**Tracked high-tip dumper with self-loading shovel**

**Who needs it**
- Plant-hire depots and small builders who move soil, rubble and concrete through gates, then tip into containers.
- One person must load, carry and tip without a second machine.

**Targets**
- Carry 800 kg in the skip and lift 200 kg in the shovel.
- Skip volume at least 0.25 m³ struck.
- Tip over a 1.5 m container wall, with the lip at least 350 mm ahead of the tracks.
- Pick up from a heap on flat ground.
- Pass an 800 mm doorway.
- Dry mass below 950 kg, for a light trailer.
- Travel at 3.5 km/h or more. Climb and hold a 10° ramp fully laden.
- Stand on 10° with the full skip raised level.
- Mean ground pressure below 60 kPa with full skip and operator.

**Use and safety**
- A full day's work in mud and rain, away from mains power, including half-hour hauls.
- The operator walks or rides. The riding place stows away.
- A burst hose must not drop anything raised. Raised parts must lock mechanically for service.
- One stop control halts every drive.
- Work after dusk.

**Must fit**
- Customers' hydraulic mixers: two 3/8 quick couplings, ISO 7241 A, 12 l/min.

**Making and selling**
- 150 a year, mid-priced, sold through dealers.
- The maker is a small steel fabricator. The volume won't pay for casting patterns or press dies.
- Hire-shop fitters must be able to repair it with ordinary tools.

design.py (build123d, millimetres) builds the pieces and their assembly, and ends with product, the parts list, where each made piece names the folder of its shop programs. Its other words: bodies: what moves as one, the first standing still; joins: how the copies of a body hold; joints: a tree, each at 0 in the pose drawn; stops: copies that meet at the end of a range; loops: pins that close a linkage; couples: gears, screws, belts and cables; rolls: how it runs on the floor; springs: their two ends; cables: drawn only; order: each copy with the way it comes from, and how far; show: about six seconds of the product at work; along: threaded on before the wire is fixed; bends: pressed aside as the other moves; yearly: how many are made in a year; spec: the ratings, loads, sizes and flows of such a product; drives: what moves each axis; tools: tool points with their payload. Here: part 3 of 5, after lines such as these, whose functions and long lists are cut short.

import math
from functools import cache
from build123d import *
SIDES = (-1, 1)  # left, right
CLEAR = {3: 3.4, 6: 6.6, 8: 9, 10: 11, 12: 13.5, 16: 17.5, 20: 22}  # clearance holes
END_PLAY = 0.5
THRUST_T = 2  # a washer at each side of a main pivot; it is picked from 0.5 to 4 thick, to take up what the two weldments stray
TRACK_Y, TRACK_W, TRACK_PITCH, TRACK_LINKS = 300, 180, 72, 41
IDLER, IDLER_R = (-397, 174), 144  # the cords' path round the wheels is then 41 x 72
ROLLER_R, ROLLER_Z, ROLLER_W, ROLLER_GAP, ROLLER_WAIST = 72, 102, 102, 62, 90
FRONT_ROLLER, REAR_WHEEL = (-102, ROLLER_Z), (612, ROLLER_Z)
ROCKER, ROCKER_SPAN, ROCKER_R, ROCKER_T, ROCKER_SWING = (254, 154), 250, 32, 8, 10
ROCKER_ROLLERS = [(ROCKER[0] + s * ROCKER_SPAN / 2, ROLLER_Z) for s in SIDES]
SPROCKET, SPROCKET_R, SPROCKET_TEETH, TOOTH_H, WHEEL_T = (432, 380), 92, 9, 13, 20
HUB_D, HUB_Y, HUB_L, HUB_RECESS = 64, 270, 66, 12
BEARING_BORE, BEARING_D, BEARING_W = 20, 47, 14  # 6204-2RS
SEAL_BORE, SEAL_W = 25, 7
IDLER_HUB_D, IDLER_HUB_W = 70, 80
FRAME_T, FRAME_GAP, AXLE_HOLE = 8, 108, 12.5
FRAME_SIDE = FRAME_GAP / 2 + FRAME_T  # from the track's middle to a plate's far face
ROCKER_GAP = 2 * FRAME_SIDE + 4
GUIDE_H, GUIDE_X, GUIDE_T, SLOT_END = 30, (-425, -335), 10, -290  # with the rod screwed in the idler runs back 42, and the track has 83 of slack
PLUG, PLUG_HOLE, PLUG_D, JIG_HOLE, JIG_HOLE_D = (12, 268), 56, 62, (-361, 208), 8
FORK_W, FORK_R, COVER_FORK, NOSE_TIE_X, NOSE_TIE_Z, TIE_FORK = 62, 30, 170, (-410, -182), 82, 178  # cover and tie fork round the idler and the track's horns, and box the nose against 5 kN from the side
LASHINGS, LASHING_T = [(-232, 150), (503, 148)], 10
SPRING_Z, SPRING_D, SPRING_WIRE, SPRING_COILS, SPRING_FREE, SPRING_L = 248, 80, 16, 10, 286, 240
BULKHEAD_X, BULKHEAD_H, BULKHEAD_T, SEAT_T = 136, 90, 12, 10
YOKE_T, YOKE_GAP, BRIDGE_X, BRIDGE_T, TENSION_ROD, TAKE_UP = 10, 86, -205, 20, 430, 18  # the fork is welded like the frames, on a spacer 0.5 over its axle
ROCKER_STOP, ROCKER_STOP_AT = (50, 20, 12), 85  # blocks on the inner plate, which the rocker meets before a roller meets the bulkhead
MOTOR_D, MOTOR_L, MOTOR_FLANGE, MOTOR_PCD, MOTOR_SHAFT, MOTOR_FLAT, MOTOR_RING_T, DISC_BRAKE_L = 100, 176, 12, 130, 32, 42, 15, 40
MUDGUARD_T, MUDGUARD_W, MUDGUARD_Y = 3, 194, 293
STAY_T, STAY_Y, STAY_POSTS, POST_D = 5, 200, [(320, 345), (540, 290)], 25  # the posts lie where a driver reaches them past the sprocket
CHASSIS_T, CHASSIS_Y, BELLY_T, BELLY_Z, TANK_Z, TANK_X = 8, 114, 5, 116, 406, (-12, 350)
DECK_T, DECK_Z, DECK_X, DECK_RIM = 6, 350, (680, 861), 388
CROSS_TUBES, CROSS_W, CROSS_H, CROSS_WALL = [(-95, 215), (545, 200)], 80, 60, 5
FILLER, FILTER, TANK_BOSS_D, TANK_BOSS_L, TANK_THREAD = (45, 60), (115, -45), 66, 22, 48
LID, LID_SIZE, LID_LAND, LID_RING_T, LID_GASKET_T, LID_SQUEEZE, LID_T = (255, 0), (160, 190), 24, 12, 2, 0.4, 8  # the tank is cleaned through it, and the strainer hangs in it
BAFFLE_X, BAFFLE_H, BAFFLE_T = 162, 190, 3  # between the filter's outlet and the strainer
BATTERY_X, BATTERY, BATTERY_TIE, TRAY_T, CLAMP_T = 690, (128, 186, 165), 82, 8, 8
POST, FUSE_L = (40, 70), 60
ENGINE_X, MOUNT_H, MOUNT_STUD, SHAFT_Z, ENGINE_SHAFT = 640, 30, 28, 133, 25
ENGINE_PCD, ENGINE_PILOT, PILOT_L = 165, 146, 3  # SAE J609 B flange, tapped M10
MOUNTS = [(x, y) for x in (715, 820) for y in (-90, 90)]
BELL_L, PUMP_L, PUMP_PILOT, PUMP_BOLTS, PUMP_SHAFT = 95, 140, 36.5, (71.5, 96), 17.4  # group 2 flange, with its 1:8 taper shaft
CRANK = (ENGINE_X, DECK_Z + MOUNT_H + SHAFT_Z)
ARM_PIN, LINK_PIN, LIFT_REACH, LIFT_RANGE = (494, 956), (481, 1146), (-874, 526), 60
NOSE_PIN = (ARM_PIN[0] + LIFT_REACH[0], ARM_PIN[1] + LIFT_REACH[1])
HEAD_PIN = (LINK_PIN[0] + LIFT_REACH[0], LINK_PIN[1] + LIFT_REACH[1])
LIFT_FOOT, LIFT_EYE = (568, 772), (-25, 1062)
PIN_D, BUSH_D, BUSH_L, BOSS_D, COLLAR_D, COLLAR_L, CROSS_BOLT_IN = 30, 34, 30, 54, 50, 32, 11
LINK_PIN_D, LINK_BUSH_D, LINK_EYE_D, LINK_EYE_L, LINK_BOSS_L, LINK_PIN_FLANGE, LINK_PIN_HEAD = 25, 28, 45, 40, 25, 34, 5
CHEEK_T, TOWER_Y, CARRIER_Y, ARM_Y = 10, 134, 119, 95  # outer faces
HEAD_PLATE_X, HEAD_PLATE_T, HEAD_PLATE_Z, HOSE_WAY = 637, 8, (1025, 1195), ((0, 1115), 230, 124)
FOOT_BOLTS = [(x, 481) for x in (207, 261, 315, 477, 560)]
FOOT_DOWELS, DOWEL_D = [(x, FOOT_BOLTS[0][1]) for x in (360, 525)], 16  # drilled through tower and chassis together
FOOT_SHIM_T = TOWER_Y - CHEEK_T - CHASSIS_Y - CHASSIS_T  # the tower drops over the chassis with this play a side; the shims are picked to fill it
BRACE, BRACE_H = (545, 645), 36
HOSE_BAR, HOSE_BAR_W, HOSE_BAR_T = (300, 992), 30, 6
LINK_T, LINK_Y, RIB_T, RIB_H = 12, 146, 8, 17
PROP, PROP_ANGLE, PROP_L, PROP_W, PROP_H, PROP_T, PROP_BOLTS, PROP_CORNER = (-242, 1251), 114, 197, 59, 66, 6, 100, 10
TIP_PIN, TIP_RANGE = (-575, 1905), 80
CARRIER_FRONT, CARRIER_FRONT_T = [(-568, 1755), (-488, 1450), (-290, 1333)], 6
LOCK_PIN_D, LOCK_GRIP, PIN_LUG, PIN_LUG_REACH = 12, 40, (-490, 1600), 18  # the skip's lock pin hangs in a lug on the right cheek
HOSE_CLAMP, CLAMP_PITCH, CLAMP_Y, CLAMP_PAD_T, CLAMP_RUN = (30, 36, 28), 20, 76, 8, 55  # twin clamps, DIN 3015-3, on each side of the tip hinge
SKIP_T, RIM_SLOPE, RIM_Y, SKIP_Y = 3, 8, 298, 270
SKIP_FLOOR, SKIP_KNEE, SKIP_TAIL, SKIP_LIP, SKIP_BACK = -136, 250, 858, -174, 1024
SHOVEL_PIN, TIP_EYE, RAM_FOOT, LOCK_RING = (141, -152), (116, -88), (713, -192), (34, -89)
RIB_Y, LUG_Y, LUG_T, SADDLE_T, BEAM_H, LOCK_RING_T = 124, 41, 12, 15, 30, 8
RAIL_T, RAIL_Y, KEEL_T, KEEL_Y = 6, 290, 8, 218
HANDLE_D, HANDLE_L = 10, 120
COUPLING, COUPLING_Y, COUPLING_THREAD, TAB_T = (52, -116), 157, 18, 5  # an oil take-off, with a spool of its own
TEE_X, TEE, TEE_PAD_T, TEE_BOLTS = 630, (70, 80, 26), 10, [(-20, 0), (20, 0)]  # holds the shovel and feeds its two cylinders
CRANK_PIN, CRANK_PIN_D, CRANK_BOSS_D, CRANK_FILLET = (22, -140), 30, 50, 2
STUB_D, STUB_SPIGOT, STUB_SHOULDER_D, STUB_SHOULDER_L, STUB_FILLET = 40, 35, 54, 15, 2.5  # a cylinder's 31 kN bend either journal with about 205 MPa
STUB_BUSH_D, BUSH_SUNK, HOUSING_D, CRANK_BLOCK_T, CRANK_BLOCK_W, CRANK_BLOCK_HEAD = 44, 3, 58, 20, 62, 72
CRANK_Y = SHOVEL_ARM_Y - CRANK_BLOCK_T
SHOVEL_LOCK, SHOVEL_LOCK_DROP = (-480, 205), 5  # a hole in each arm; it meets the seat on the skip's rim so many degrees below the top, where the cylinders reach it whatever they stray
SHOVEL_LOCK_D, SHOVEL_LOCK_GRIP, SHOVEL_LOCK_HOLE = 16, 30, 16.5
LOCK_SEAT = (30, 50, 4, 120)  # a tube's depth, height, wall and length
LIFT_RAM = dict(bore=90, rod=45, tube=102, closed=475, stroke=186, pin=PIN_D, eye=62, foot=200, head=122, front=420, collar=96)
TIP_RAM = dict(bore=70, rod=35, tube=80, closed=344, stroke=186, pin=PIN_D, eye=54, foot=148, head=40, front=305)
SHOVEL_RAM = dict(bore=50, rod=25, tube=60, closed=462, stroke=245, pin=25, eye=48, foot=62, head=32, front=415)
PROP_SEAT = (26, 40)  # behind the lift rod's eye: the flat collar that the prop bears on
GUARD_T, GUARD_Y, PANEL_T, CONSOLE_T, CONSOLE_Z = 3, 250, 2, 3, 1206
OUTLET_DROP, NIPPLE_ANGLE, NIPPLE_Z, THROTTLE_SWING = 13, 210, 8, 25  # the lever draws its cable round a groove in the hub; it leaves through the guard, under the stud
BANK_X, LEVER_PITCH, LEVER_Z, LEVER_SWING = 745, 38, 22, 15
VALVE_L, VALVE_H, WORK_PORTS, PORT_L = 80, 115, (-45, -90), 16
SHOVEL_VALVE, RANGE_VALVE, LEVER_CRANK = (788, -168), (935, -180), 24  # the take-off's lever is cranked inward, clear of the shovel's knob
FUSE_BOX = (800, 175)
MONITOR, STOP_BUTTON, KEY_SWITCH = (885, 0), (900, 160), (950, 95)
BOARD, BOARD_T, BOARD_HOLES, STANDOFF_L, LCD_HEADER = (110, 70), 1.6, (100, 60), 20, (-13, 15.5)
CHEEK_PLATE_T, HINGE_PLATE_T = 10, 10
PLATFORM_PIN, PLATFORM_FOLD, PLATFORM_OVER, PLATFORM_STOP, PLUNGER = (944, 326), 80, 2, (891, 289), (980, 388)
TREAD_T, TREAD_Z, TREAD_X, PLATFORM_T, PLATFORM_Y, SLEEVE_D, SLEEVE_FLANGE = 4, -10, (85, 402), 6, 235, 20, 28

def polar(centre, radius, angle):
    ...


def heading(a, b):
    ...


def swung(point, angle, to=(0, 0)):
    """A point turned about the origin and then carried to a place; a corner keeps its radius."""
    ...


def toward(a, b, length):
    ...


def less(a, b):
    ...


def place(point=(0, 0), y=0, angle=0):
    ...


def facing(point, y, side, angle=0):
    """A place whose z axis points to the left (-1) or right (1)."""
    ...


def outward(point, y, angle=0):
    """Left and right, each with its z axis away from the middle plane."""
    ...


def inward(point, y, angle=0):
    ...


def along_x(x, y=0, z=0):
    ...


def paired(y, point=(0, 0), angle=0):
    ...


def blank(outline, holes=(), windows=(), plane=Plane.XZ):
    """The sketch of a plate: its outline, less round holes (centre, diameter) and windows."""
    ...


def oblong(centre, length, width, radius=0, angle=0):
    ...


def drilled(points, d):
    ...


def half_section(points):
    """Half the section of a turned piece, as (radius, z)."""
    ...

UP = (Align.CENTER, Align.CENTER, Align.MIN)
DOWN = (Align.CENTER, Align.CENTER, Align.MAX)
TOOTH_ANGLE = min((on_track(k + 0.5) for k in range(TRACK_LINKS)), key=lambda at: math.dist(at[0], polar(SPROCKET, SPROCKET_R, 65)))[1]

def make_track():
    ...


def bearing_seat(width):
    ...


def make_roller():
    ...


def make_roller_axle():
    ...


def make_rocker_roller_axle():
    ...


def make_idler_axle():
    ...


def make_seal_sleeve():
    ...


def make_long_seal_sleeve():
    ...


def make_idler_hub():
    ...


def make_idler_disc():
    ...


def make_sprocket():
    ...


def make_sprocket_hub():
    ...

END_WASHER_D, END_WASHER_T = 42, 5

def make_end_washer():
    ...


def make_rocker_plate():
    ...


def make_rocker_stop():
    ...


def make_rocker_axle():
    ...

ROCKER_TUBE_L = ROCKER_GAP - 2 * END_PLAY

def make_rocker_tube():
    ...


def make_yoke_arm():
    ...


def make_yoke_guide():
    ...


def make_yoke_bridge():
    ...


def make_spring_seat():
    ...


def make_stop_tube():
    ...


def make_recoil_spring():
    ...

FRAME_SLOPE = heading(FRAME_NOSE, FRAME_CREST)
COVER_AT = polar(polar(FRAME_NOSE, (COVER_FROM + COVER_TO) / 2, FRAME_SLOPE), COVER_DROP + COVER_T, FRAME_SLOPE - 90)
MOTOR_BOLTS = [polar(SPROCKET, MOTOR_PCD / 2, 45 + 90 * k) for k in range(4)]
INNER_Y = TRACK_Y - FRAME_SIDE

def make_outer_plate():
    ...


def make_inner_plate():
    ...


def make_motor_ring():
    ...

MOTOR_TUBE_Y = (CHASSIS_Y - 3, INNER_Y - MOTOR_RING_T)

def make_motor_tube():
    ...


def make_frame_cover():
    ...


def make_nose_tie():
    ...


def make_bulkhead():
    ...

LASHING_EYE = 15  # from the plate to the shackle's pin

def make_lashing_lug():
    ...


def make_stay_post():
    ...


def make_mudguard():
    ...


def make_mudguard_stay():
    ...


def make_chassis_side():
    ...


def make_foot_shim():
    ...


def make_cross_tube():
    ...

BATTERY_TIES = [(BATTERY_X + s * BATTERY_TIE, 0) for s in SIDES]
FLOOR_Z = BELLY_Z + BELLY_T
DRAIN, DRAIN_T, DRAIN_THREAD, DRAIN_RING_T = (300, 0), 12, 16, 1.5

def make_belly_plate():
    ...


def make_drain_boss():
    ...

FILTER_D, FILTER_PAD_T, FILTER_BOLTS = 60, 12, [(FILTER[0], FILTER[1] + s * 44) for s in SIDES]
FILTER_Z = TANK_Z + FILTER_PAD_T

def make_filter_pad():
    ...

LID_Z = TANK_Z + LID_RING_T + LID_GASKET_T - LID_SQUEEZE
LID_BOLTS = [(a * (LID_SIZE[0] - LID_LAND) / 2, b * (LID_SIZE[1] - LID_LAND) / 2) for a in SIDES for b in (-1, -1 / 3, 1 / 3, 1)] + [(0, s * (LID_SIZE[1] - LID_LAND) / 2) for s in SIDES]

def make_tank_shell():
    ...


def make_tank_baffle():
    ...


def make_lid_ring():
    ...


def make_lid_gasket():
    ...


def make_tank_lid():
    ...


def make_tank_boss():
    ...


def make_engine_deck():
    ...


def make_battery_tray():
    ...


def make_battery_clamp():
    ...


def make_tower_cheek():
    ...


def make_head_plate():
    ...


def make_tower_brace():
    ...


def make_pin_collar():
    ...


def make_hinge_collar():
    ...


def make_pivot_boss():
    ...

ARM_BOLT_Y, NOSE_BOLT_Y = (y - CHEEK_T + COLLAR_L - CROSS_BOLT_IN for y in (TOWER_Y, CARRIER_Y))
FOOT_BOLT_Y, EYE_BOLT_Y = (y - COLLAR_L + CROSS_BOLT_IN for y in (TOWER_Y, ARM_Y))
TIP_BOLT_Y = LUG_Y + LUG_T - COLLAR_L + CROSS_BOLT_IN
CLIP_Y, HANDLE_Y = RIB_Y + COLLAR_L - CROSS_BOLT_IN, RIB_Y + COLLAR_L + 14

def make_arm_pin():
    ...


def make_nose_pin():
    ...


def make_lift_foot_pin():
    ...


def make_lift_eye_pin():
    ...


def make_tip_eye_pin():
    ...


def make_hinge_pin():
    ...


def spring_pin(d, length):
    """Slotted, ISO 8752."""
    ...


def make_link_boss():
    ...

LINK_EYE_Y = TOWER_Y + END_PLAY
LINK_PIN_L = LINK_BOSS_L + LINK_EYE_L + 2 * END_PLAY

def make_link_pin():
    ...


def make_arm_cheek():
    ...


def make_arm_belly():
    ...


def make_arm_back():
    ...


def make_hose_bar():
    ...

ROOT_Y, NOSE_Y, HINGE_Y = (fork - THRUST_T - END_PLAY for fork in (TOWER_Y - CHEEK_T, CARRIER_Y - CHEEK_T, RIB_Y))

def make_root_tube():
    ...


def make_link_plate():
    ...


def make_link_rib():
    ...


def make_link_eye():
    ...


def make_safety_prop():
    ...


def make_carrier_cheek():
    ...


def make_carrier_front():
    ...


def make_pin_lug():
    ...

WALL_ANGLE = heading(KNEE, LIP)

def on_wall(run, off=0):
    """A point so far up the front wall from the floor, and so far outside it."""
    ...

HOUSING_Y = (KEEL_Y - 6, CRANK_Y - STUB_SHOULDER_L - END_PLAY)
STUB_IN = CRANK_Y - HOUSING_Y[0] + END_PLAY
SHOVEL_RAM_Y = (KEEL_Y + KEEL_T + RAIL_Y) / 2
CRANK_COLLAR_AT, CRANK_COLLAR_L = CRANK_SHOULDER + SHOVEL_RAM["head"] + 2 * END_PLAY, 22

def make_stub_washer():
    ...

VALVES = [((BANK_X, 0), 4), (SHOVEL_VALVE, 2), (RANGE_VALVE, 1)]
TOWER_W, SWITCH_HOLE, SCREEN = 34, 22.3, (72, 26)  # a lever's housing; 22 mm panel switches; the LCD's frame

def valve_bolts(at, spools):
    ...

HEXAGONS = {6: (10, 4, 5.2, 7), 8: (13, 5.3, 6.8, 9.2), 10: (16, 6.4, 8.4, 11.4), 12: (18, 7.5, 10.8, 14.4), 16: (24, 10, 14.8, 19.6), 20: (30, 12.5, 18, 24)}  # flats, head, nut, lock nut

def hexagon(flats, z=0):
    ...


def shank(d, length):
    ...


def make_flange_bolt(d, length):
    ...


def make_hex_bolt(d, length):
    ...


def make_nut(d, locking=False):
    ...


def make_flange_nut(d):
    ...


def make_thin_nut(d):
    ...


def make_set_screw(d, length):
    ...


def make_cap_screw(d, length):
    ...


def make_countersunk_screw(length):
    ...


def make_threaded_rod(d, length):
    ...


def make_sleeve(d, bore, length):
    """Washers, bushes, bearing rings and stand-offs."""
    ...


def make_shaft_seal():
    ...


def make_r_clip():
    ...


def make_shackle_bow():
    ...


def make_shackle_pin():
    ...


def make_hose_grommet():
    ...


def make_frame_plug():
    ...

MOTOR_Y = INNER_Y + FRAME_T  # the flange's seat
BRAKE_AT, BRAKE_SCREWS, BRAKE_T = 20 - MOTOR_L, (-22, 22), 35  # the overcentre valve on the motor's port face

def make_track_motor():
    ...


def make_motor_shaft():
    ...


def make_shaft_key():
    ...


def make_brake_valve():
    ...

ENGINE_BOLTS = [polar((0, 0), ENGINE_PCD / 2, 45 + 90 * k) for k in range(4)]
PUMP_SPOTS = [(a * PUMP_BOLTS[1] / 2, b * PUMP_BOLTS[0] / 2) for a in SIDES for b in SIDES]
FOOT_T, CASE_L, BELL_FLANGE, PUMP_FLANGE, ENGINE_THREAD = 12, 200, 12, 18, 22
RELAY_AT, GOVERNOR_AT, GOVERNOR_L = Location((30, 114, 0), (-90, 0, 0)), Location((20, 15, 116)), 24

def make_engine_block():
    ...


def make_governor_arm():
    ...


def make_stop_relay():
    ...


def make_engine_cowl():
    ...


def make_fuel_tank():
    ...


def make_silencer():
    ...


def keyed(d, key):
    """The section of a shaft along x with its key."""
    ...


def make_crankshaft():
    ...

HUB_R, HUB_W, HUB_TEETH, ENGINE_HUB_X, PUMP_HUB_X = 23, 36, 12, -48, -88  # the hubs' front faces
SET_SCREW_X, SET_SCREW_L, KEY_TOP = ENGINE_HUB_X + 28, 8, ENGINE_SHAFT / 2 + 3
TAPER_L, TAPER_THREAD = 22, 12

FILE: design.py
def toothed(x, play=0):
    """The section of a coupling's teeth."""
    with BuildSketch(Plane.YZ.offset(x)) as sketch:
        Circle(HUB_R + play)
        with PolarLocations(HUB_R, HUB_TEETH):
            Rectangle(6 + 2 * play, 6 + 2 * play)
    return sketch.sketch


def taper(length):
    """Half the section of the pump shaft's cone."""
    return blank([(PUMP_HUB_X, 0), (PUMP_HUB_X + length, 0), (PUMP_HUB_X + length, (PUMP_SHAFT - length / 8) / 2), (PUMP_HUB_X, PUMP_SHAFT / 2)], plane=Plane.XY)


def make_engine_hub():
    with BuildPart() as hub:
        with Locations(along_x(ENGINE_HUB_X)):
            Cylinder(HUB_R, HUB_W, align=UP)
        extrude(toothed(ENGINE_HUB_X), amount=12)
        extrude(keyed(ENGINE_SHAFT, 7), amount=-BELL_L, mode=Mode.SUBTRACT)
        with Locations((SET_SCREW_X, 0, HUB_R)):
            Hole(4, HUB_R - KEY_TOP + 2)
    return hub.part


def make_pump_hub():
    with BuildPart() as hub:
        with Locations(along_x(PUMP_HUB_X)):
            Cylinder(HUB_R, HUB_W, align=UP)
        extrude(toothed(PUMP_HUB_X + HUB_W), amount=-12)
        revolve(taper(TAPER_L), Axis.X, mode=Mode.SUBTRACT)
        with Locations((PUMP_HUB_X, 0, 0)):
            Box(TAPER_L, 4, PUMP_SHAFT / 2 + 1, align=(Align.MIN, Align.CENTER, Align.MIN), mode=Mode.SUBTRACT)
        with Locations(along_x(PUMP_HUB_X + TAPER_L)):
            Cylinder(14, HUB_W, align=UP, mode=Mode.SUBTRACT)  # room for the nut and its socket
    return hub.part


def make_coupling_sleeve():
    middle = (PUMP_HUB_X + HUB_W + ENGINE_HUB_X) / 2
    with BuildPart() as sleeve:
        with Locations(along_x(middle)):
            Cylinder(31, 40)
        for s in SIDES:
            extrude(toothed(middle + 2 * s, 0.1), amount=18 * s, mode=Mode.SUBTRACT)
        with Locations(along_x(middle)):
            Hole(HUB_R - 4)
    return sleeve.part


def make_bell_housing():
    with BuildPart() as bell:
        with Locations(along_x(0)):
            Cylinder(ENGINE_PCD / 2 + 12, BELL_FLANGE, align=DOWN)
            Cylinder(44, BELL_L, align=DOWN)
            Cylinder(ENGINE_PILOT / 2 - 0.03, PILOT_L, align=UP)
        extrude(blank(oblong((0, 0), 118, 94, 10), drilled(PUMP_SPOTS, 8), plane=Plane.YZ.offset(-BELL_L)), amount=16, dir=(1, 0, 0))
        with Locations(along_x(0)):
            Hole(37, BELL_L - 5)
            Cylinder(37, PILOT_L, align=UP, mode=Mode.SUBTRACT)
            Cylinder(PUMP_PILOT / 2, BELL_L, align=DOWN, mode=Mode.SUBTRACT)
        with Locations(*[along_x(0, y, z) for y, z in ENGINE_BOLTS]):
            Cylinder(CLEAR[10] / 2, BELL_FLANGE, align=DOWN, mode=Mode.SUBTRACT)
    return bell.part


PUMP_OUTLETS, PUMP_INLET, OUTLET_Z, INLET_Z = [(-BELL_L - 65, -14), (-BELL_L - 115, 14)], -BELL_L - 90, 60, -62


def make_pump():
    with BuildPart() as pump:
        extrude(blank(oblong((0, 0), 118, 94, 10), drilled(PUMP_SPOTS, CLEAR[8]), plane=Plane.YZ.offset(-BELL_L)), amount=PUMP_FLANGE, dir=(-1, 0, 0))
        extrude(blank(oblong((0, 0), 76, 88, 14), plane=Plane.YZ.offset(-BELL_L)), amount=PUMP_L, dir=(-1, 0, 0))
        with Locations(along_x(-BELL_L)):
            Cylinder(PUMP_PILOT / 2 - 0.03, 4, align=UP)
        with Locations(along_x(-BELL_L + 4)):
            Cylinder(PUMP_SHAFT / 2 + 0.05, 100, align=DOWN, mode=Mode.SUBTRACT)
        with Locations(*[(*p, 44) for p in PUMP_OUTLETS]):
            Box(24, 22, OUTLET_Z - 32, align=UP)  # elbows
        with Locations((PUMP_INLET, 0, -44)):
            Box(40, 36, -INLET_Z - 26, align=DOWN)
    return pump.part


def make_pump_shaft():
    with BuildPart() as shaft:
        with Locations(along_x(PUMP_HUB_X)):
            Cylinder(PUMP_SHAFT / 2, 102.9, align=DOWN)
            Cylinder(TAPER_THREAD / 2, HUB_W - 4, align=UP)
        revolve(taper(TAPER_L - 2), Axis.X)
        with Locations((PUMP_HUB_X + 3, 0, 0)):
            Box(14, 4, PUMP_SHAFT / 2 + 0.8, align=(Align.MIN, Align.CENTER, Align.MIN))  # its key
    return shaft.part


def make_engine_mount():
    with BuildPart() as mount:
        Cylinder(25, MOUNT_H, align=UP)
        with Locations((0, 0, MOUNT_H / 2)):
            Cylinder(5, MOUNT_H + 2 * MOUNT_STUD)
    return mount.part


RAM_VALVE = (60, 50, 34)  # length, width and height of a holding valve
RAM_PORT_H = 32


def ram_ports(ram):
    return (ram["eye"] / 2 + 36, ram["front"] - 62)


def cylinder_barrel(ram, valve=None):
    """A welded barrel along x from its foot pin; valve is the side, about x from below, that a holding valve sits on."""
    r, neck = ram["tube"] / 2, ram["eye"] / 2 - 3
    with BuildPart() as barrel:
        with Locations(along_x(neck)):
            Cylinder(r, ram["front"] - neck, align=UP)
        chamfer(barrel.edges().filter_by(GeomType.CIRCLE), 4)
        with Locations(Rot(90, 0, 0)):
            Cylinder(ram["eye"] / 2, ram["foot"])
        if valve is None:
            with Locations(*[(x, 0, 3 - r) for x in ram_ports(ram)]):
                Cylinder(9, RAM_PORT_H + 3, align=DOWN)
        else:
            with Locations(Rot(valve, 0, 0) * Pos(ram_ports(ram)[0] + 10, 0, 3 - r)):
                Box(*RAM_VALVE[:2], RAM_VALVE[2] + 3, align=DOWN)
            with Locations(Rot(valve, 0, 0) * along_x(ram_ports(ram)[0], 0, -r - 4)):
                Cylinder(6, ram_ports(ram)[1] - ram_ports(ram)[0], align=UP)  # steel pipe to the rod end
        with Locations(along_x(neck + 12)):
            Cylinder(ram["bore"] / 2, ram["front"] - neck - 47, align=UP, mode=Mode.SUBTRACT)
            Cylinder(ram["rod"] / 2 + 0.05, ram["front"], align=UP, mode=Mode.SUBTRACT)
        with Locations(Rot(90, 0, 0)):
            Hole(ram["pin"] / 2 + 0.03)
    return barrel.part


def cylinder_rod(ram, pin):
    """Piston, rod and eye, back along x from the eye."""
    length = ram["closed"] - ram["eye"] / 2 - 9
    with BuildPart() as rod:
        with Locations(along_x(-length)):
            Cylinder(ram["bore"] / 2 - 0.05, 32, align=UP)
            Cylinder(ram["rod"] / 2, length, align=UP)
        if "collar" in ram:
            with Locations(along_x(-PROP_SEAT[1])):
                Cylinder(ram["collar"] / 2, PROP_SEAT[1] - PROP_SEAT[0], align=UP)
        with Locations(Rot(90, 0, 0)):
            Cylinder(ram["eye"] / 2, ram["head"])
            Hole(pin / 2 + 0.03)
        chamfer(rod.edges(Select.LAST).filter_by(GeomType.CIRCLE), CRANK_FILLET)
    return rod.part


def make_quick_coupling():
    r = COUPLING_THREAD / 2
    with BuildPart() as coupling:  # a bulkhead socket, with its dust cap on
        revolve(half_section([(0, 20), (r, 20), (r, 0), (12, 0), (12, -22), (10, -24), (10, -34), (13, -36), (13, -52), (11, -52), (11, -60, 3), (0, -60)]), Axis.Z)
        extrude(hexagon(24), amount=-9)
    return coupling.part


def make_coupling_nut():
    with BuildPart() as nut:
        extrude(hexagon(24), amount=6)
        Hole(COUPLING_THREAD / 2)
    return nut.part


def make_tee_block():
    with BuildPart() as block:
        Box(*TEE, align=UP)
        chamfer(block.edges().filter_by(Axis.Z), 3)
        with Locations(*TEE_BOLTS):
            Hole(CLEAR[8] / 2)
    return block.part


def make_hose_clamp():
    with BuildPart() as clamp:  # two shells under a cover plate
        Box(*HOSE_CLAMP, align=UP)
        Hole(CLEAR[6] / 2)
        with Locations(*[along_x(0, s * CLAMP_PITCH / 2, HOSE_CLAMP[2] / 2) for s in SIDES]):
            Hole(6)
    return clamp.part


def detent_pin(d, grip):
    r, tip = d / 2, -grip - 12.5
    with BuildPart() as pin:
        revolve(half_section([(0, tip), (r - 1.8, tip), (r, tip + 1.8), (r, 0), (r + 2.5, 0), (r + 2.5, 3), (0, 3)]), Axis.Z)
        with Locations((0, 0, 3)):
            Box(6, d - 2, 11, align=UP)
        with Locations(along_x(0, 0, 10.8)):
            Hole(1.7)
        with Locations((r - 1.6, 0, -grip - 2.5)):
            Sphere(2.5)  # the sprung ball
    return pin.part


def make_lock_pin():
    return detent_pin(LOCK_PIN_D, LOCK_GRIP)


def make_shovel_pin():
    return detent_pin(SHOVEL_LOCK_D, SHOVEL_LOCK_GRIP)


def make_pull_ring():
    with BuildPart() as pull:
        with Locations(Location((0, 0, 25.65), (90, 0, 0))):
            Torus(14.85, 1.15)
    return pull.part


def valve_port(at, spools, a, b):
    """A port under a valve, for supply, carry-over or return; the bank has one more in the middle of each row."""
    return (at[0] + 24 * a, at[1] + b * (spools * LEVER_PITCH / 2 + 12))


def make_valve(spools):
    """A valve under the console's top, with a lever housing for each spool."""
    with BuildPart() as valve:
        Box(VALVE_L, spools * LEVER_PITCH + 52, VALVE_H, align=DOWN)
        with GridLocations(0, LEVER_PITCH, 1, spools):
            Box(TOWER_W, TOWER_W, CONSOLE_T + LEVER_Z + 8, align=UP)
            Cylinder(13, VALVE_H + 30, align=DOWN)  # centring spring's cap
            with Locations(*[along_x(-VALVE_L / 2, 0, z) for z in WORK_PORTS]):
                Cylinder(10, PORT_L, align=DOWN)
            with Locations(Location((0, 0, CONSOLE_T + LEVER_Z), (90, 0, 0))):
                Cylinder(8.05, 20.2, mode=Mode.SUBTRACT)
            with Locations((0, 0, CONSOLE_T + LEVER_Z + 2)):
                Box(19, 12, 8, align=UP, mode=Mode.SUBTRACT)
        with Locations(*[(*valve_port((0, 0), spools, a, b), -VALVE_H) for a in SIDES for b in ((-1, 0, 1) if spools > 2 else SIDES)]):
            Cylinder(10, PORT_L, align=DOWN)
        with Locations(*valve_bolts((0, 0), spools)):
            Hole(4, 16)
    return valve.part


def make_lever(length):
    with BuildPart() as lever:
        Cylinder(5, length, align=UP)
        with Locations(Rot(90, 0, 0)):
            Cylinder(8, 20)
    return lever.part


def make_cranked_lever(length):
    with BuildPart() as lever:
        with BuildLine(Plane.YZ) as path:
            FilletPolyline((0, 0), (0, 58), (LEVER_CRANK, 100), (LEVER_CRANK, length), radius=12)
        with BuildSketch():
            Circle(5)
        sweep(path=path.line)
        with Locations(Rot(90, 0, 0)):
            Cylinder(8, 20)
    return lever.part


def make_lever_boot():
    with BuildPart() as boot:
        revolve(half_section([(5, 14), (17, 14), (17, 21), (12, 24), (15, 30), (10, 33), (12, 39), (7, 44), (7, 50), (5, 50)]), Axis.Z)
    return boot.part


def make_lever_grip(start, length, d):
    with BuildPart() as grip:
        revolve(half_section([(5, start), (8, start), (d / 2, start + length, 0.3 * d), (0, start + length), (0, start + 12), (5, start + 12)]), Axis.Z)
    return grip.part


def make_fuse_box():
    with BuildPart() as box:  # is screwed to the console from above
        Box(40, 60, 40, align=DOWN)
        chamfer(box.edges().filter_by(Axis.Z), 4)
        Hole(4, 16)
    return box.part


def make_switch_body():
    with BuildPart() as body:
        revolve(half_section([(5.05, 10), (13, 10), (15, 8), (15, 0), (11, 0), (11, -16), (0, -16), (0, -10), (5.05, -10)]), Axis.Z)
    return body.part


def make_stop_head():
    with BuildPart() as head:
        revolve(half_section([(0, -4.9), (5, -4.9), (5, 18), (20, 20), (20, 34, 9), (0, 37)]), Axis.Z)
    return head.part


def make_switch_key():
    with BuildPart() as key:
        revolve(half_section([(0, -9.9), (5, -9.9), (5, 10.1), (9, 10.1), (9, 12), (0, 12)]), Axis.Z)
        extrude(blank(oblong((0, 24), 22, 26, 6)), amount=1.2, both=True)
    return key.part


def make_contact_block():
    with BuildPart() as block:
        Cylinder(14.5, 16, align=DOWN)
        with Locations((0, 0, -16)):
            Box(38, 22, 28, align=DOWN)
        Hole(11, 15)
    return block.part


THROTTLE_GRIP = GUARD_T + CONSOLE_T + HEAD_PLATE_T
THROTTLE_STUD = THROTTLE_GRIP + 12


def make_throttle_base():
    with BuildPart() as base:
        revolve(half_section([(0, -THROTTLE_STUD), (4, -THROTTLE_STUD), (4, 0), (18, 0), (18, 14, 1), (5, 14), (5, 20.2), (10, 20.2), (10, 24, 2), (0, 24)]), Axis.Z)
        with Locations((0, -OUTLET_DROP)):
            Cylinder(4, THROTTLE_GRIP + 2, align=DOWN)  # seats the cable's sheath, and keeps the hub from turning
            Hole(2.55)
        revolve(half_section(oblong((OUTLET_DROP, 9), 5.4, 12)), Axis.Z, mode=Mode.SUBTRACT)
    return base.part


def make_throttle_lever():
    with BuildPart() as lever:
        with Locations((0, 0, 17.1)):
            Cylinder(17, 6)
            with Locations(polar((0, 0), OUTLET_DROP, NIPPLE_ANGLE - THROTTLE_ANGLE)):
                Cylinder(2.5, 12, align=DOWN)  # takes the cable's nipple
            with Locations(along_x(8)):
                Cylinder(2.9, 80, align=UP)
            with Locations(along_x(80)):
                Cylinder(7, 48, align=UP)
        Hole(5.05)
    return lever.part


PLUNGER_Y, PLUNGER_TRAVEL = GUARD_Y - GUARD_T + HINGE_PLATE_T, 8
PLUNGER_THREAD = PLUNGER_Y - PLATFORM_Y - END_PLAY


def make_plunger_body():
    with BuildPart() as body:
        Cylinder(8, PLUNGER_THREAD, align=DOWN)
        extrude(hexagon(19), amount=8)
        Hole(4.03)
    return body.part


def make_plunger_knob():
    tip = -PLUNGER_THREAD - PLUNGER_TRAVEL + 0.5
    with BuildPart() as knob:
        revolve(half_section([(0, tip), (3.4, tip), (4, tip + 0.6), (4, 8.2), (10, 8.2), (10, 18, 4), (17, 23, 3), (17, 32, 6), (0, 34)]), Axis.Z)
    return knob.part


LAMP, LENS_T, LAMP_THREAD = (36, 66, 68), 22, 16


def make_lamp():
    with BuildPart() as lamp:
        with Locations((0, 0, 6)):
            Box(*LAMP, align=UP)
        fillet(lamp.edges().filter_by(Axis.X), 6)
        Cylinder(12, 6, align=UP)
        Cylinder(4, LAMP_THREAD, align=UP, mode=Mode.SUBTRACT)
    return lamp.part


def make_lamp_lens():
    with BuildPart() as lens:
        extrude(blank(oblong((0, 6 + LAMP[2] / 2), LAMP[1] - 6, LAMP[2] - 6, 4), plane=Plane.YZ.offset(-LAMP[0] / 2)), amount=LENS_T, dir=(-1, 0, 0))
        fillet(lens.faces().sort_by(Axis.X)[0].edges(), 3)
    return lens.part


def make_filler_cap():
    with BuildPart() as cap:
        revolve(half_section([(0, -16), (TANK_THREAD / 2, -16), (TANK_THREAD / 2, 0), (36, 0), (36, 30), (39, 30), (39, 40, 4), (0, 40)]), Axis.Z)
    return cap.part


def make_drain_plug():
    with BuildPart() as plug:  # DIN 908
        Cylinder(10.5, 3, align=UP)
        revolve(shank(DRAIN_THREAD, 12), Axis.Z)
        extrude(hexagon(8, 3), amount=-7.5, mode=Mode.SUBTRACT)
    return plug.part


STRAINER_ELBOW, STRAINER_L, STRAINER_THREAD = 30, 250, 26


def make_strainer():
    with BuildPart() as strainer:
        revolve(half_section([(0, -STRAINER_L), (22, -STRAINER_L), (22, -STRAINER_THREAD), (TANK_THREAD / 2, -STRAINER_THREAD), (TANK_THREAD / 2, 0), (18, 0), (18, STRAINER_ELBOW + 18), (0, STRAINER_ELBOW + 18)]), Axis.Z)
        with Locations(along_x(0, 0, STRAINER_ELBOW)):
            Cylinder(15, STRAINER_ELBOW, align=UP)
        extrude(hexagon(55), amount=12)
    return strainer.part


def make_return_filter():
    with BuildPart() as housing:
        Cylinder(FILTER_D / 2, 150, align=DOWN)
        extrude(blank(oblong((0, 0), 76, 112, 20), [(less(p, FILTER), CLEAR[8]) for p in FILTER_BOLTS], plane=Plane.XY), amount=10)
        Cylinder(32, 50, align=UP)
        with Locations(along_x(25, 0, 26)):
            Cylinder(13, 25, align=UP)
    return housing.part


def make_battery():
    with BuildPart() as battery:
        Box(*BATTERY, align=UP)
        with Locations(*[(POST[0], s * POST[1], BATTERY[2]) for s in SIDES]):
            Cylinder(8, 14, align=UP)
    return battery.part


def make_main_fuse():
    with BuildPart() as terminal:  # the plus terminal under its cover, with the harness fuse beside the starter's stud
        extrude(blank(oblong((20 - FUSE_L / 2, 0), FUSE_L, 32, 5), plane=Plane.XY), amount=20)
        Cylinder(8, 14, align=UP, mode=Mode.SUBTRACT)
    return terminal.part


def make_lcd():
    with BuildPart() as lcd:  # 1602 module on its pin header
        with Locations(LCD_HEADER):
            Box(40.6, 2.5, 9.5, align=UP)
        with Locations((0, 0, 9.5)):
            Box(80, 36, 1.6, align=UP)
            Box(71.3, 24.3, 9.2, align=UP)
    return lcd.part


# ---------------------------------------------------------------- places

SKIP = place(TIP_PIN, 0, TIP_RANGE)


def tipped(point):
    """Where a point of the skip stands in the machine."""
    return swung(point, TIP_RANGE, TIP_PIN)


SHOVEL_AT = tipped(SHOVEL_PIN)
SHOVEL = place(SHOVEL_AT)
CRANK_AT = swung(CRANK_PIN, 0, SHOVEL_AT)

RAMS = {"lift": (LIFT_RAM, LIFT_FOOT, LIFT_EYE), "tip": (TIP_RAM, NOSE_PIN, tipped(TIP_EYE)), "shovel": (SHOVEL_RAM, tipped(RAM_FOOT), CRANK_AT)}
RAM_ANGLES = {name: heading(foot, eye) for name, (_, foot, eye) in RAMS.items()}
ENGINE = place(CRANK)
ROLLERS = [(s, p, ROLLER_W) for s in SIDES for p in (FRONT_ROLLER, REAR_WHEEL, *ROCKER_ROLLERS)]
IDLERS = [(s, IDLER, IDLER_HUB_W) for s in SIDES]
BOARD_AT = Location((*MONITOR, CONSOLE_Z - STANDOFF_L)) * Rot(0, 0, 90) * Rot(180, 0, 0)
UNDER_CONSOLE = CONSOLE_Z - CONSOLE_T
LEVERS = [(at[0], at[1] + (k - (spools - 1) / 2) * LEVER_PITCH, CONSOLE_Z + LEVER_Z) for at, spools in VALVES for k in range(spools)]
PLATFORM = place(PLATFORM_PIN, 0, PLATFORM_FOLD)
THROTTLE_ANGLE, NOSE_BOLT_ANGLE, HANDLE_ANGLE = 78, 65, 25
DOWNWARD = Rot(180, 0, 0)
LIFT_BARREL, TIP_BARREL = place(LIFT_FOOT, 0, RAM_ANGLES["lift"]), place(NOSE_PIN, 0, RAM_ANGLES["tip"])
SHOVEL_BARRELS = [at * DOWNWARD for at in paired(SHOVEL_RAM_Y, tipped(RAM_FOOT), RAM_ANGLES["shovel"])]


def ends(wheels, offset):
    """Both ends of each wheel, with z outward; offset(width) is the distance from the wheel's middle."""
    return [facing(p, s * TRACK_Y + e * offset(width), e) for s, p, width in wheels for e in SIDES]


def astride(point, offset, angle=0):
    """Both sides of both tracks, with z away from the track's middle."""
    return [facing(point, s * TRACK_Y + e * offset, e, angle) for s in SIDES for e in SIDES]


def copies(piece, places):
    return [at * piece for at in places]


def sleeve_at(width):
    return bearing_seat(width) + BEARING_W


def on_spring(x, way=1):
    return [Location((x, s * TRACK_Y, SPRING_Z), (0, 90 * way, 0)) for s in SIDES]


FIXED_ROLLERS, ROCKING_ROLLERS = ([r for r in ROLLERS if (r[1] in ROCKER_ROLLERS) == rocks] for rocks in (False, True))
SEAT_X = BULKHEAD_X - SPRING_L - SEAT_T
ROCKER_EDGES = [90 + s * (heading(ROCKER, ROCKER_ROLLERS[1]) + ROCKER_SWING - 90) for s in SIDES]  # where the front and the rear arm point when they are up
ROCKER_STOPS = [(polar(polar(ROCKER, ROCKER_STOP_AT, angle), ROCKER_R + ROCKER_STOP[1] / 2, angle + 90 * s), angle) for s, angle in zip(SIDES, ROCKER_EDGES)]
MOTORS = outward(SPROCKET, MOTOR_Y)
# the cross bolts of the arm, nose, lift foot, lift eye and tip eye pins, along their collars' x axes
CROSS_BOLTS = [place(ARM_PIN, -ARM_BOLT_Y, 90), place(NOSE_PIN, -NOSE_BOLT_Y, NOSE_BOLT_ANGLE), place(LIFT_FOOT, -FOOT_BOLT_Y, 60), place(LIFT_EYE, -EYE_BOLT_Y, 80), SKIP * place(TIP_EYE, -TIP_BOLT_Y, WALL_ANGLE)]
CRANK_BOLT_ANGLE = heading((0, 0), CRANK_PIN) + 90
CRANK_BOLTS = [SHOVEL * at for at in paired(CRANK_Y - CRANK_COLLAR_AT - CRANK_COLLAR_L / 2, CRANK_PIN, CRANK_BOLT_ANGLE)]
PROP_AT = facing(PROP, -LINK_Y - LINK_T, -1, PROP_ANGLE)
CONSOLE_BOLTS = [*[p for valve in VALVES for p in valve_bolts(*valve)], FUSE_BOX]
CLAMP_Z = FLOOR_Z + BATTERY[2]
TEE_AT = SKIP * place((TEE_X, SKIP_FLOOR)) * DOWNWARD
FRONT_ANGLE = heading(*CARRIER_FRONT[:2])
CARRIER_CLAMPS = paired(CLAMP_Y, polar(toward(*CARRIER_FRONT[:2], CLAMP_RUN), CARRIER_FRONT_T, FRONT_ANGLE + 90), FRONT_ANGLE)
SKIP_CLAMPS = [SKIP * at for at in paired(CLAMP_Y, on_wall(CLAMP_RUN, SADDLE_T), WALL_ANGLE)]
LOCK_PIN_AT = place(PIN_LUG, CARRIER_Y + PIN_LUG_REACH)
LOCK_SEATS = [SKIP * place(swung(SHOVEL_LOCK, SHOVEL_LOCK_DROP - TIP_RANGE, SHOVEL_PIN), s * (RIM_Y + LOCK_SEAT[0] / 2), RIM_SLOPE) * Rot(0, 0, 90 - 90 * s) for s in SIDES]
PARKED_PINS = [at * Pos(0, 0, LOCK_SEAT[1] / 2) for at in LOCK_SEATS]
RAM_BOLT_Y = RAIL_Y + RAIL_T + END_PLAY / 2

if __name__ == "__main__":
    assembly = Compound(children=[
        *copies(make_chassis_side(), paired(CHASSIS_Y + CHASSIS_T / 2)),  # Chassis side
        *copies(make_cross_tube(), [place(p) for p in CROSS_TUBES]),  # Cross tube
        place() * make_belly_plate(),  # Belly plate-1
        place() * make_tank_shell(),  # Tank shell-1
        Location((BAFFLE_X, 0, FLOOR_Z)) * make_tank_baffle(),  # Tank baffle-1
        Location((*LID, TANK_Z)) * make_lid_ring(),  # Lid ring-1
        Location((*LID, TANK_Z + LID_RING_T)) * make_lid_gasket(),  # Lid gasket-1
        Location((*LID, LID_Z)) * make_tank_lid(),  # Tank lid-1
        *copies(make_flange_bolt(8, 20), [Location((*LID, LID_Z + LID_T)) * Pos(*p) for p in LID_BOLTS]),  # Lid bolt
        *copies(make_tank_boss(), [Location((*FILLER, TANK_Z)), Location((*LID, LID_Z)) * DOWNWARD]),  # Tank boss
        place() * make_engine_deck(),  # Engine deck-1
        *copies(make_inner_plate(), paired(INNER_Y + FRAME_T / 2)),  # Inner plate
        *copies(make_outer_plate(), paired(TRACK_Y + FRAME_SIDE - FRAME_T / 2)),  # Outer plate
        *copies(make_motor_ring(), paired(INNER_Y - MOTOR_RING_T / 2, SPROCKET)),  # Motor ring
        *copies(make_motor_tube(), outward(SPROCKET, MOTOR_TUBE_Y[0])),  # Motor tube
        *copies(make_frame_cover(), paired(TRACK_Y, COVER_AT, FRAME_SLOPE)),  # Frame cover
        *copies(make_nose_tie(), paired(TRACK_Y, (sum(NOSE_TIE_X) / 2, NOSE_TIE_Z))),  # Nose tie
        *copies(make_rocker_stop(), [place(p, s * (INNER_Y - ROCKER_STOP[2] / 2), angle) for s in SIDES for p, angle in ROCKER_STOPS]),  # Rocker stop
        *copies(make_bulkhead(), paired(TRACK_Y, (BULKHEAD_X, 0))),  # Bulkhead
        *copies(make_rocker_tube(), outward(ROCKER, TRACK_Y)),  # Rocker tube
        *copies(make_stay_post(), [facing(p, s * (STAY_Y + STAY_T), s) for s in SIDES for p in STAY_POSTS]),  # Stay post
        *copies(make_lashing_lug(), [place(p, s * (TRACK_Y + FRAME_SIDE)) * Rot(0, 0, 90 - 90 * s) for s in SIDES for p in LASHINGS]),  # Lashing lug
        *copies(make_shackle_bow(), [place(p, s * (TRACK_Y + FRAME_SIDE + LASHING_EYE)) for s in SIDES for p in LASHINGS]),  # Shackle bow
        *copies(make_shackle_pin(), [place(p, s * (TRACK_Y + FRAME_SIDE + LASHING_EYE)) for s in SIDES for p in LASHINGS]),  # Shackle pin
        *copies(make_frame_plug(), outward(PLUG, TRACK_Y + FRAME_SIDE)),  # Frame plug
        *copies(make_track(), paired(TRACK_Y)),  # Track
        *copies(make_roller(), [facing(p, s * TRACK_Y, 1) for s, p, _ in ROLLERS]),  # Roller
        *copies(make_roller_axle(), [facing(p, s * TRACK_Y, 1) for s, p, _ in FIXED_ROLLERS]),  # Roller axle
        *copies(make_rocker_roller_axle(), [facing(p, s * TRACK_Y, 1) for s, p, _ in ROCKING_ROLLERS]),  # Rocker roller axle
        *copies(make_sleeve(28.6, BEARING_BORE, BEARING_W), ends(ROLLERS + IDLERS, bearing_seat)),  # Bearing inner ring
        *copies(make_sleeve(BEARING_D, 28.7, BEARING_W), ends(ROLLERS + IDLERS, bearing_seat)),  # Bearing outer ring
        *copies(make_shaft_seal(), ends(ROLLERS + IDLERS, lambda width: width / 2 - SEAL_W - 1)),  # Wheel seal
        *copies(make_seal_sleeve(), ends(FIXED_ROLLERS + IDLERS, sleeve_at)),  # Seal sleeve
        *copies(make_long_seal_sleeve(), ends(ROCKING_ROLLERS, sleeve_at)),  # Long seal sleeve
        *copies(make_flange_bolt(12, 25), ends(FIXED_ROLLERS, lambda _: FRAME_SIDE)),  # Axle bolt
        *copies(make_rocker_plate(), [place(ROCKER, s * TRACK_Y + e * (ROCKER_GAP + ROCKER_T) / 2) for s in SIDES for e in SIDES]),  # Rocker plate
        *copies(make_rocker_axle(), outward(ROCKER, TRACK_Y)),  # Rocker axle
        *copies(make_flange_bolt(12, 30), [facing(p, s * TRACK_Y + e * (ROCKER_GAP / 2 + ROCKER_T), e) for s in SIDES for e in SIDES for p in (ROCKER, *ROCKER_ROLLERS)]),  # Rocker bolt
        *copies(make_sleeve(LINK_BUSH_D, LINK_PIN_D, LINK_EYE_L), [*astride(ROCKER, ROCKER_TUBE_L / 2 - LINK_EYE_L), *outward(LINK_PIN, LINK_EYE_Y), *outward(HEAD_PIN, LINK_EYE_Y)]),  # Small bush
        *copies(make_idler_hub(), outward(IDLER, TRACK_Y)),  # Idler hub
        *copies(make_idler_disc(), paired(TRACK_Y, IDLER)),  # Idler disc
        *copies(make_idler_axle(), outward(IDLER, TRACK_Y)),  # Idler axle
        *copies(make_yoke_arm(), [place((0, 0), s * TRACK_Y + e * (YOKE_GAP + YOKE_T) / 2) for s in SIDES for e in SIDES]),  # Yoke arm
        *copies(make_yoke_guide(), astride(IDLER, YOKE_GAP / 2 + YOKE_T)),  # Yoke guide
        *copies(make_yoke_bridge(), paired(TRACK_Y, (BRIDGE_X, 0))),  # Yoke bridge
        *copies(make_countersunk_screw(25), astride(IDLER, YOKE_GAP / 2 + YOKE_T + GUIDE_T)),  # Idler screw
        *copies(make_threaded_rod(20, TENSION_ROD), on_spring(BRIDGE_X - TAKE_UP, -1)),  # Tension rod
        *copies(make_thin_nut(20), on_spring(BRIDGE_X + BRIDGE_T)),  # Jam nut
        *copies(make_nut(20), on_spring(SEAT_X, -1)),  # Tension nut
        *copies(make_nut(20), on_spring(BULKHEAD_X + BULKHEAD_T)),  # Preload nut
        *copies(make_nut(20, True), on_spring(BULKHEAD_X + BULKHEAD_T + HEXAGONS[20][2])),  # Large lock nut
        *copies(make_spring_seat(), on_spring(SEAT_X)),  # Spring seat
        *copies(make_stop_tube(), on_spring(SEAT_X + 2 * SEAT_T)),  # Stop tube
        *copies(make_recoil_spring(), on_spring(SEAT_X + SEAT_T)),  # Recoil spring
        *copies(make_track_motor(), MOTORS),  # Track motor
        *copies(make_motor_shaft(), outward(SPROCKET, MOTOR_Y, TOOTH_ANGLE)),  # Motor shaft
        *copies(make_shaft_key(), outward(SPROCKET, MOTOR_Y, TOOTH_ANGLE)),  # Shaft key
        *copies(make_hex_bolt(12, 35), [facing(p, s * (MOTOR_Y + MOTOR_FLANGE), s) for s in SIDES for p in MOTOR_BOLTS]),  # Motor bolt
        *copies(make_brake_valve(), MOTORS),  # Brake valve
        *copies(make_cap_screw(8, 45), [at * along_x(MOTOR_FLAT + BRAKE_T, y, BRAKE_AT) for at in MOTORS for y in BRAKE_SCREWS]),  # Valve screw
        *copies(make_sprocket_hub(), outward(SPROCKET, HUB_Y, TOOTH_ANGLE)),  # Sprocket hub
        *copies(make_sprocket(), paired(TRACK_Y, SPROCKET, TOOTH_ANGLE)),  # Sprocket
        *copies(make_end_washer(), [*outward(SPROCKET, HUB_Y + HUB_L - HUB_RECESS), *[at for p in (LINK_PIN, HEAD_PIN) for at in outward(p, TOWER_Y - LINK_BOSS_L + LINK_PIN_L)]]),  # End washer
        *copies(make_stub_washer(), inward(SHOVEL_AT, CRANK_Y - STUB_IN)),  # Stub washer
        *copies(make_cap_screw(12, 20), [at * Pos(0, 0, END_WASHER_T) for at in (*outward(SPROCKET, HUB_Y + HUB_L - HUB_RECESS), *outward(LINK_PIN, TOWER_Y - LINK_BOSS_L + LINK_PIN_L), *outward(HEAD_PIN, TOWER_Y - LINK_BOSS_L + LINK_PIN_L), *inward(SHOVEL_AT, CRANK_Y - STUB_IN))]),  # End screw
        *copies(make_mudguard(), paired(MUDGUARD_Y)),  # Mudguard
        *copies(make_mudguard_stay(), paired(STAY_Y + STAY_T / 2)),  # Mudguard stay
        *copies(make_flange_bolt(10, 20), [facing(p, s * (INNER_Y + FRAME_T), s) for s in SIDES for p in STAY_POSTS]),  # Stay bolt
        Location((*FILLER, TANK_Z + TANK_BOSS_L)) * make_filler_cap(),  # Filler cap-1
        Location((*LID, LID_Z + LID_T)) * make_strainer(),  # Suction strainer-1
        Location((*DRAIN, BELLY_Z - DRAIN_T)) * make_drain_boss(),  # Drain boss-1
        Location((*DRAIN, BELLY_Z - DRAIN_T - DRAIN_RING_T)) * make_sleeve(20, DRAIN_THREAD + 0.2, DRAIN_RING_T),  # Drain seal-1
        Location((*DRAIN, BELLY_Z - DRAIN_T - DRAIN_RING_T)) * DOWNWARD * make_drain_plug(),  # Drain plug-1
        Location((*FILTER, TANK_Z)) * make_filter_pad(),  # Filter pad-1
        Location((*FILTER, FILTER_Z)) * make_return_filter(),  # Return filter-1
        *copies(make_flange_bolt(8, 20), [Location((*p, FILTER_Z + 10)) for p in FILTER_BOLTS]),  # Filter bolt
        Location((BATTERY_X, 0, FLOOR_Z)) * make_battery_tray(),  # Battery tray-1
        Location((BATTERY_X, 0, FLOOR_Z)) * make_battery(),  # Battery-1
        Location((BATTERY_X + POST[0], POST[1], CLAMP_Z)) * make_main_fuse(),  # Main fuse-1
        Location((BATTERY_X, 0, CLAMP_Z)) * make_battery_clamp(),  # Battery clamp-1
        *copies(make_hex_bolt(6, 180), [Location((*p, BELLY_Z)) * DOWNWARD for p in BATTERY_TIES]),  # Battery tie
        *copies(make_engine_mount(), [Location((*p, DECK_Z)) for p in MOUNTS]),  # Engine mount
        *copies(make_nut(10, True), [Location((*p, DECK_Z - DECK_T)) * DOWNWARD for p in MOUNTS]),  # Mount nut
        *copies(make_nut(10, True), [Location((*p, DECK_Z + MOUNT_H + FOOT_T)) for p in MOUNTS]),  # Engine nut
        ENGINE * make_engine_block(),  # Engine block-1
        ENGINE * make_engine_cowl(),  # Engine cowl-1
        ENGINE * make_fuel_tank(),  # Fuel tank-1
        ENGINE * make_silencer(),  # Silencer-1
        ENGINE * make_crankshaft(),  # Crankshaft-1
        ENGINE * make_engine_hub(),  # Engine hub-1
        ENGINE * make_pump_hub(),  # Pump hub-1
        ENGINE * make_coupling_sleeve(),  # Coupling sleeve-1
        ENGINE * Pos(SET_SCREW_X, 0, KEY_TOP + SET_SCREW_L) * make_set_screw(8, SET_SCREW_L),  # Hub screw-1
        ENGINE * along_x(PUMP_HUB_X + TAPER_L) * make_thin_nut(TAPER_THREAD),  # Hub nut-1
        ENGINE * GOVERNOR_AT * make_governor_arm(),  # Governor arm-1
        ENGINE * RELAY_AT * Rot(0, 0, 180) * make_stop_relay(),  # Stop relay-1
        ENGINE * RELAY_AT * Pos(0, 0, 3) * make_flange_bolt(8, 16),  # Relay bolt-1
        ENGINE * make_bell_housing(),  # Bell housing-1
        *copies(make_flange_bolt(10, 30), [ENGINE * along_x(-BELL_FLANGE, y, z) * DOWNWARD for y, z in ENGINE_BOLTS]),  # Bell bolt
        ENGINE * make_pump(),  # Pump-1
        ENGINE * make_pump_shaft(),  # Pump shaft-1
        *copies(make_flange_bolt(8, 30), [ENGINE * along_x(-BELL_L - PUMP_FLANGE, y, z) * DOWNWARD for y, z in PUMP_SPOTS]),  # Pump bolt
        *copies(make_tower_cheek(), paired(TOWER_Y - CHEEK_T / 2)),  # Tower cheek
        place() * make_head_plate(),  # Head plate-1
        place((HEAD_PLATE_X, 0)) * make_hose_grommet(),  # Hose grommet-1
        place(BRACE, 0, 25) * make_tower_brace(),  # Tower brace-1
        *copies(make_foot_shim(), paired(TOWER_Y - CHEEK_T - FOOT_SHIM_T / 2)),  # Foot shim
        *copies(spring_pin(DOWEL_D, TOWER_Y - CHASSIS_Y), [facing(p, s * CHASSIS_Y, s) for s in SIDES for p in FOOT_DOWELS]),  # Foot dowel
        *copies(make_flange_bolt(12, 35), [facing(p, s * TOWER_Y, s) for s in SIDES for p in FOOT_BOLTS]),  # Foot bolt
        *copies(make_flange_nut(12), [facing(p, s * CHASSIS_Y, -s) for s in SIDES for p in FOOT_BOLTS]),  # Foot nut
        *copies(make_pin_collar(), [*outward(ARM_PIN, TOWER_Y - CHEEK_T, 90), *outward(NOSE_PIN, CARRIER_Y - CHEEK_T, NOSE_BOLT_ANGLE), *inward(LIFT_FOOT, TOWER_Y, 60), *inward(LIFT_EYE, ARM_Y, 80), *[SKIP * at for at in inward(TIP_EYE, LUG_Y + LUG_T, WALL_ANGLE)]]),  # Pin collar
        *copies(make_hinge_collar(), outward(TIP_PIN, RIB_Y, HANDLE_ANGLE)),  # Hinge collar
        *copies(make_hex_bolt(8, 65), [at * along_x(COLLAR_D / 2) for at in CROSS_BOLTS]),  # Cross bolt
        *copies(make_nut(8, True), [at * along_x(-COLLAR_D / 2) * DOWNWARD for at in CROSS_BOLTS]),  # Cross nut
        facing(ARM_PIN, 0, -1, 90) * make_arm_pin(),  # Arm pin-1
        facing(NOSE_PIN, 0, -1, NOSE_BOLT_ANGLE) * make_nose_pin(),  # Nose pin-1
        facing(LIFT_FOOT, 0, -1, 60) * make_lift_foot_pin(),  # Lift foot pin-1
        facing(LIFT_EYE, 0, -1, 80) * make_lift_eye_pin(),  # Lift eye pin-1
        SKIP * facing(TIP_EYE, 0, -1, WALL_ANGLE) * make_tip_eye_pin(),  # Tip eye pin-1
        facing(TIP_PIN, 0, -1, HANDLE_ANGLE) * make_hinge_pin(),  # Hinge pin-1
        place(TIP_PIN, -HANDLE_Y, HANDLE_ANGLE) * along_x(35 - HANDLE_L) * spring_pin(HANDLE_D, HANDLE_L),  # Pin handle-1
        facing(TIP_PIN, -CLIP_Y, -1, HANDLE_ANGLE + 180) * make_r_clip(),  # R-clip-1
        *copies(make_sleeve(COLLAR_D, PIN_D + 0.5, THRUST_T), [*outward(ARM_PIN, ROOT_Y), *outward(NOSE_PIN, NOSE_Y), *outward(TIP_PIN, HINGE_Y)]),  # Thrust washer
        *copies(make_link_boss(), [at for p in (LINK_PIN, HEAD_PIN) for at in outward(p, TOWER_Y - LINK_BOSS_L)]),  # Link boss
        *copies(make_link_pin(), [at for p in (LINK_PIN, HEAD_PIN) for at in outward(p, TOWER_Y - LINK_BOSS_L)]),  # Link pin
        *copies(make_arm_cheek(), paired(ARM_Y - CHEEK_T / 2)),  # Arm cheek
        place() * make_arm_belly(),  # Arm belly-1
        place() * make_arm_back(),  # Arm back-1
        place(HOSE_BAR) * make_hose_bar(),  # Hose bar-1
        facing(ARM_PIN, 0, 1) * make_root_tube(),  # Root tube-1
        *copies(make_pivot_boss(), [*inward(NOSE_PIN, NOSE_Y), *inward(TIP_PIN, HINGE_Y)]),  # Pivot boss
        *copies(make_sleeve(BUSH_D, PIN_D, BUSH_L), [*inward(NOSE_PIN, NOSE_Y), *inward(TIP_PIN, HINGE_Y), *inward(ARM_PIN, ROOT_Y)]),  # Pivot bush
        *copies(make_sleeve(STUB_BUSH_D, STUB_D, BUSH_L), [*outward(SHOVEL_AT, HOUSING_Y[0] + BUSH_SUNK), *inward(SHOVEL_AT, HOUSING_Y[1] - BUSH_SUNK)]),  # Shovel bush
        *copies(make_link_plate(), paired(LINK_Y + LINK_T / 2)),  # Link plate
        *copies(make_link_rib(), paired(LINK_Y + LINK_T + RIB_H / 2)),  # Link rib
        *copies(make_link_eye(), [at for p in (LINK_PIN, HEAD_PIN) for at in outward(p, LINK_EYE_Y)]),  # Link eye
        PROP_AT * make_safety_prop(),  # Safety prop-1
        *copies(make_sleeve(16, 8.5, PROP_H - PROP_T), [PROP_AT * Pos(s * PROP_BOLTS / 2, 0) for s in SIDES]),  # Prop spacer
        *copies(make_flange_bolt(8, 80), [PROP_AT * Pos(s * PROP_BOLTS / 2, 0, PROP_H) for s in SIDES]),  # Prop bolt
        LIFT_BARREL * cylinder_barrel(LIFT_RAM, 0),  # Lift barrel-1
        place(LIFT_EYE, 0, RAM_ANGLES["lift"]) * cylinder_rod(LIFT_RAM, PIN_D),  # Lift rod-1
        *copies(make_carrier_cheek(), paired(CARRIER_Y - CHEEK_T / 2)),  # Carrier cheek
        place() * make_carrier_front(),  # Carrier front-1
        LOCK_PIN_AT * make_pin_lug(),  # Pin lug-1
        LOCK_PIN_AT * make_lock_pin(),  # Lock pin-1
        LOCK_PIN_AT * make_pull_ring(),  # Pull ring-1
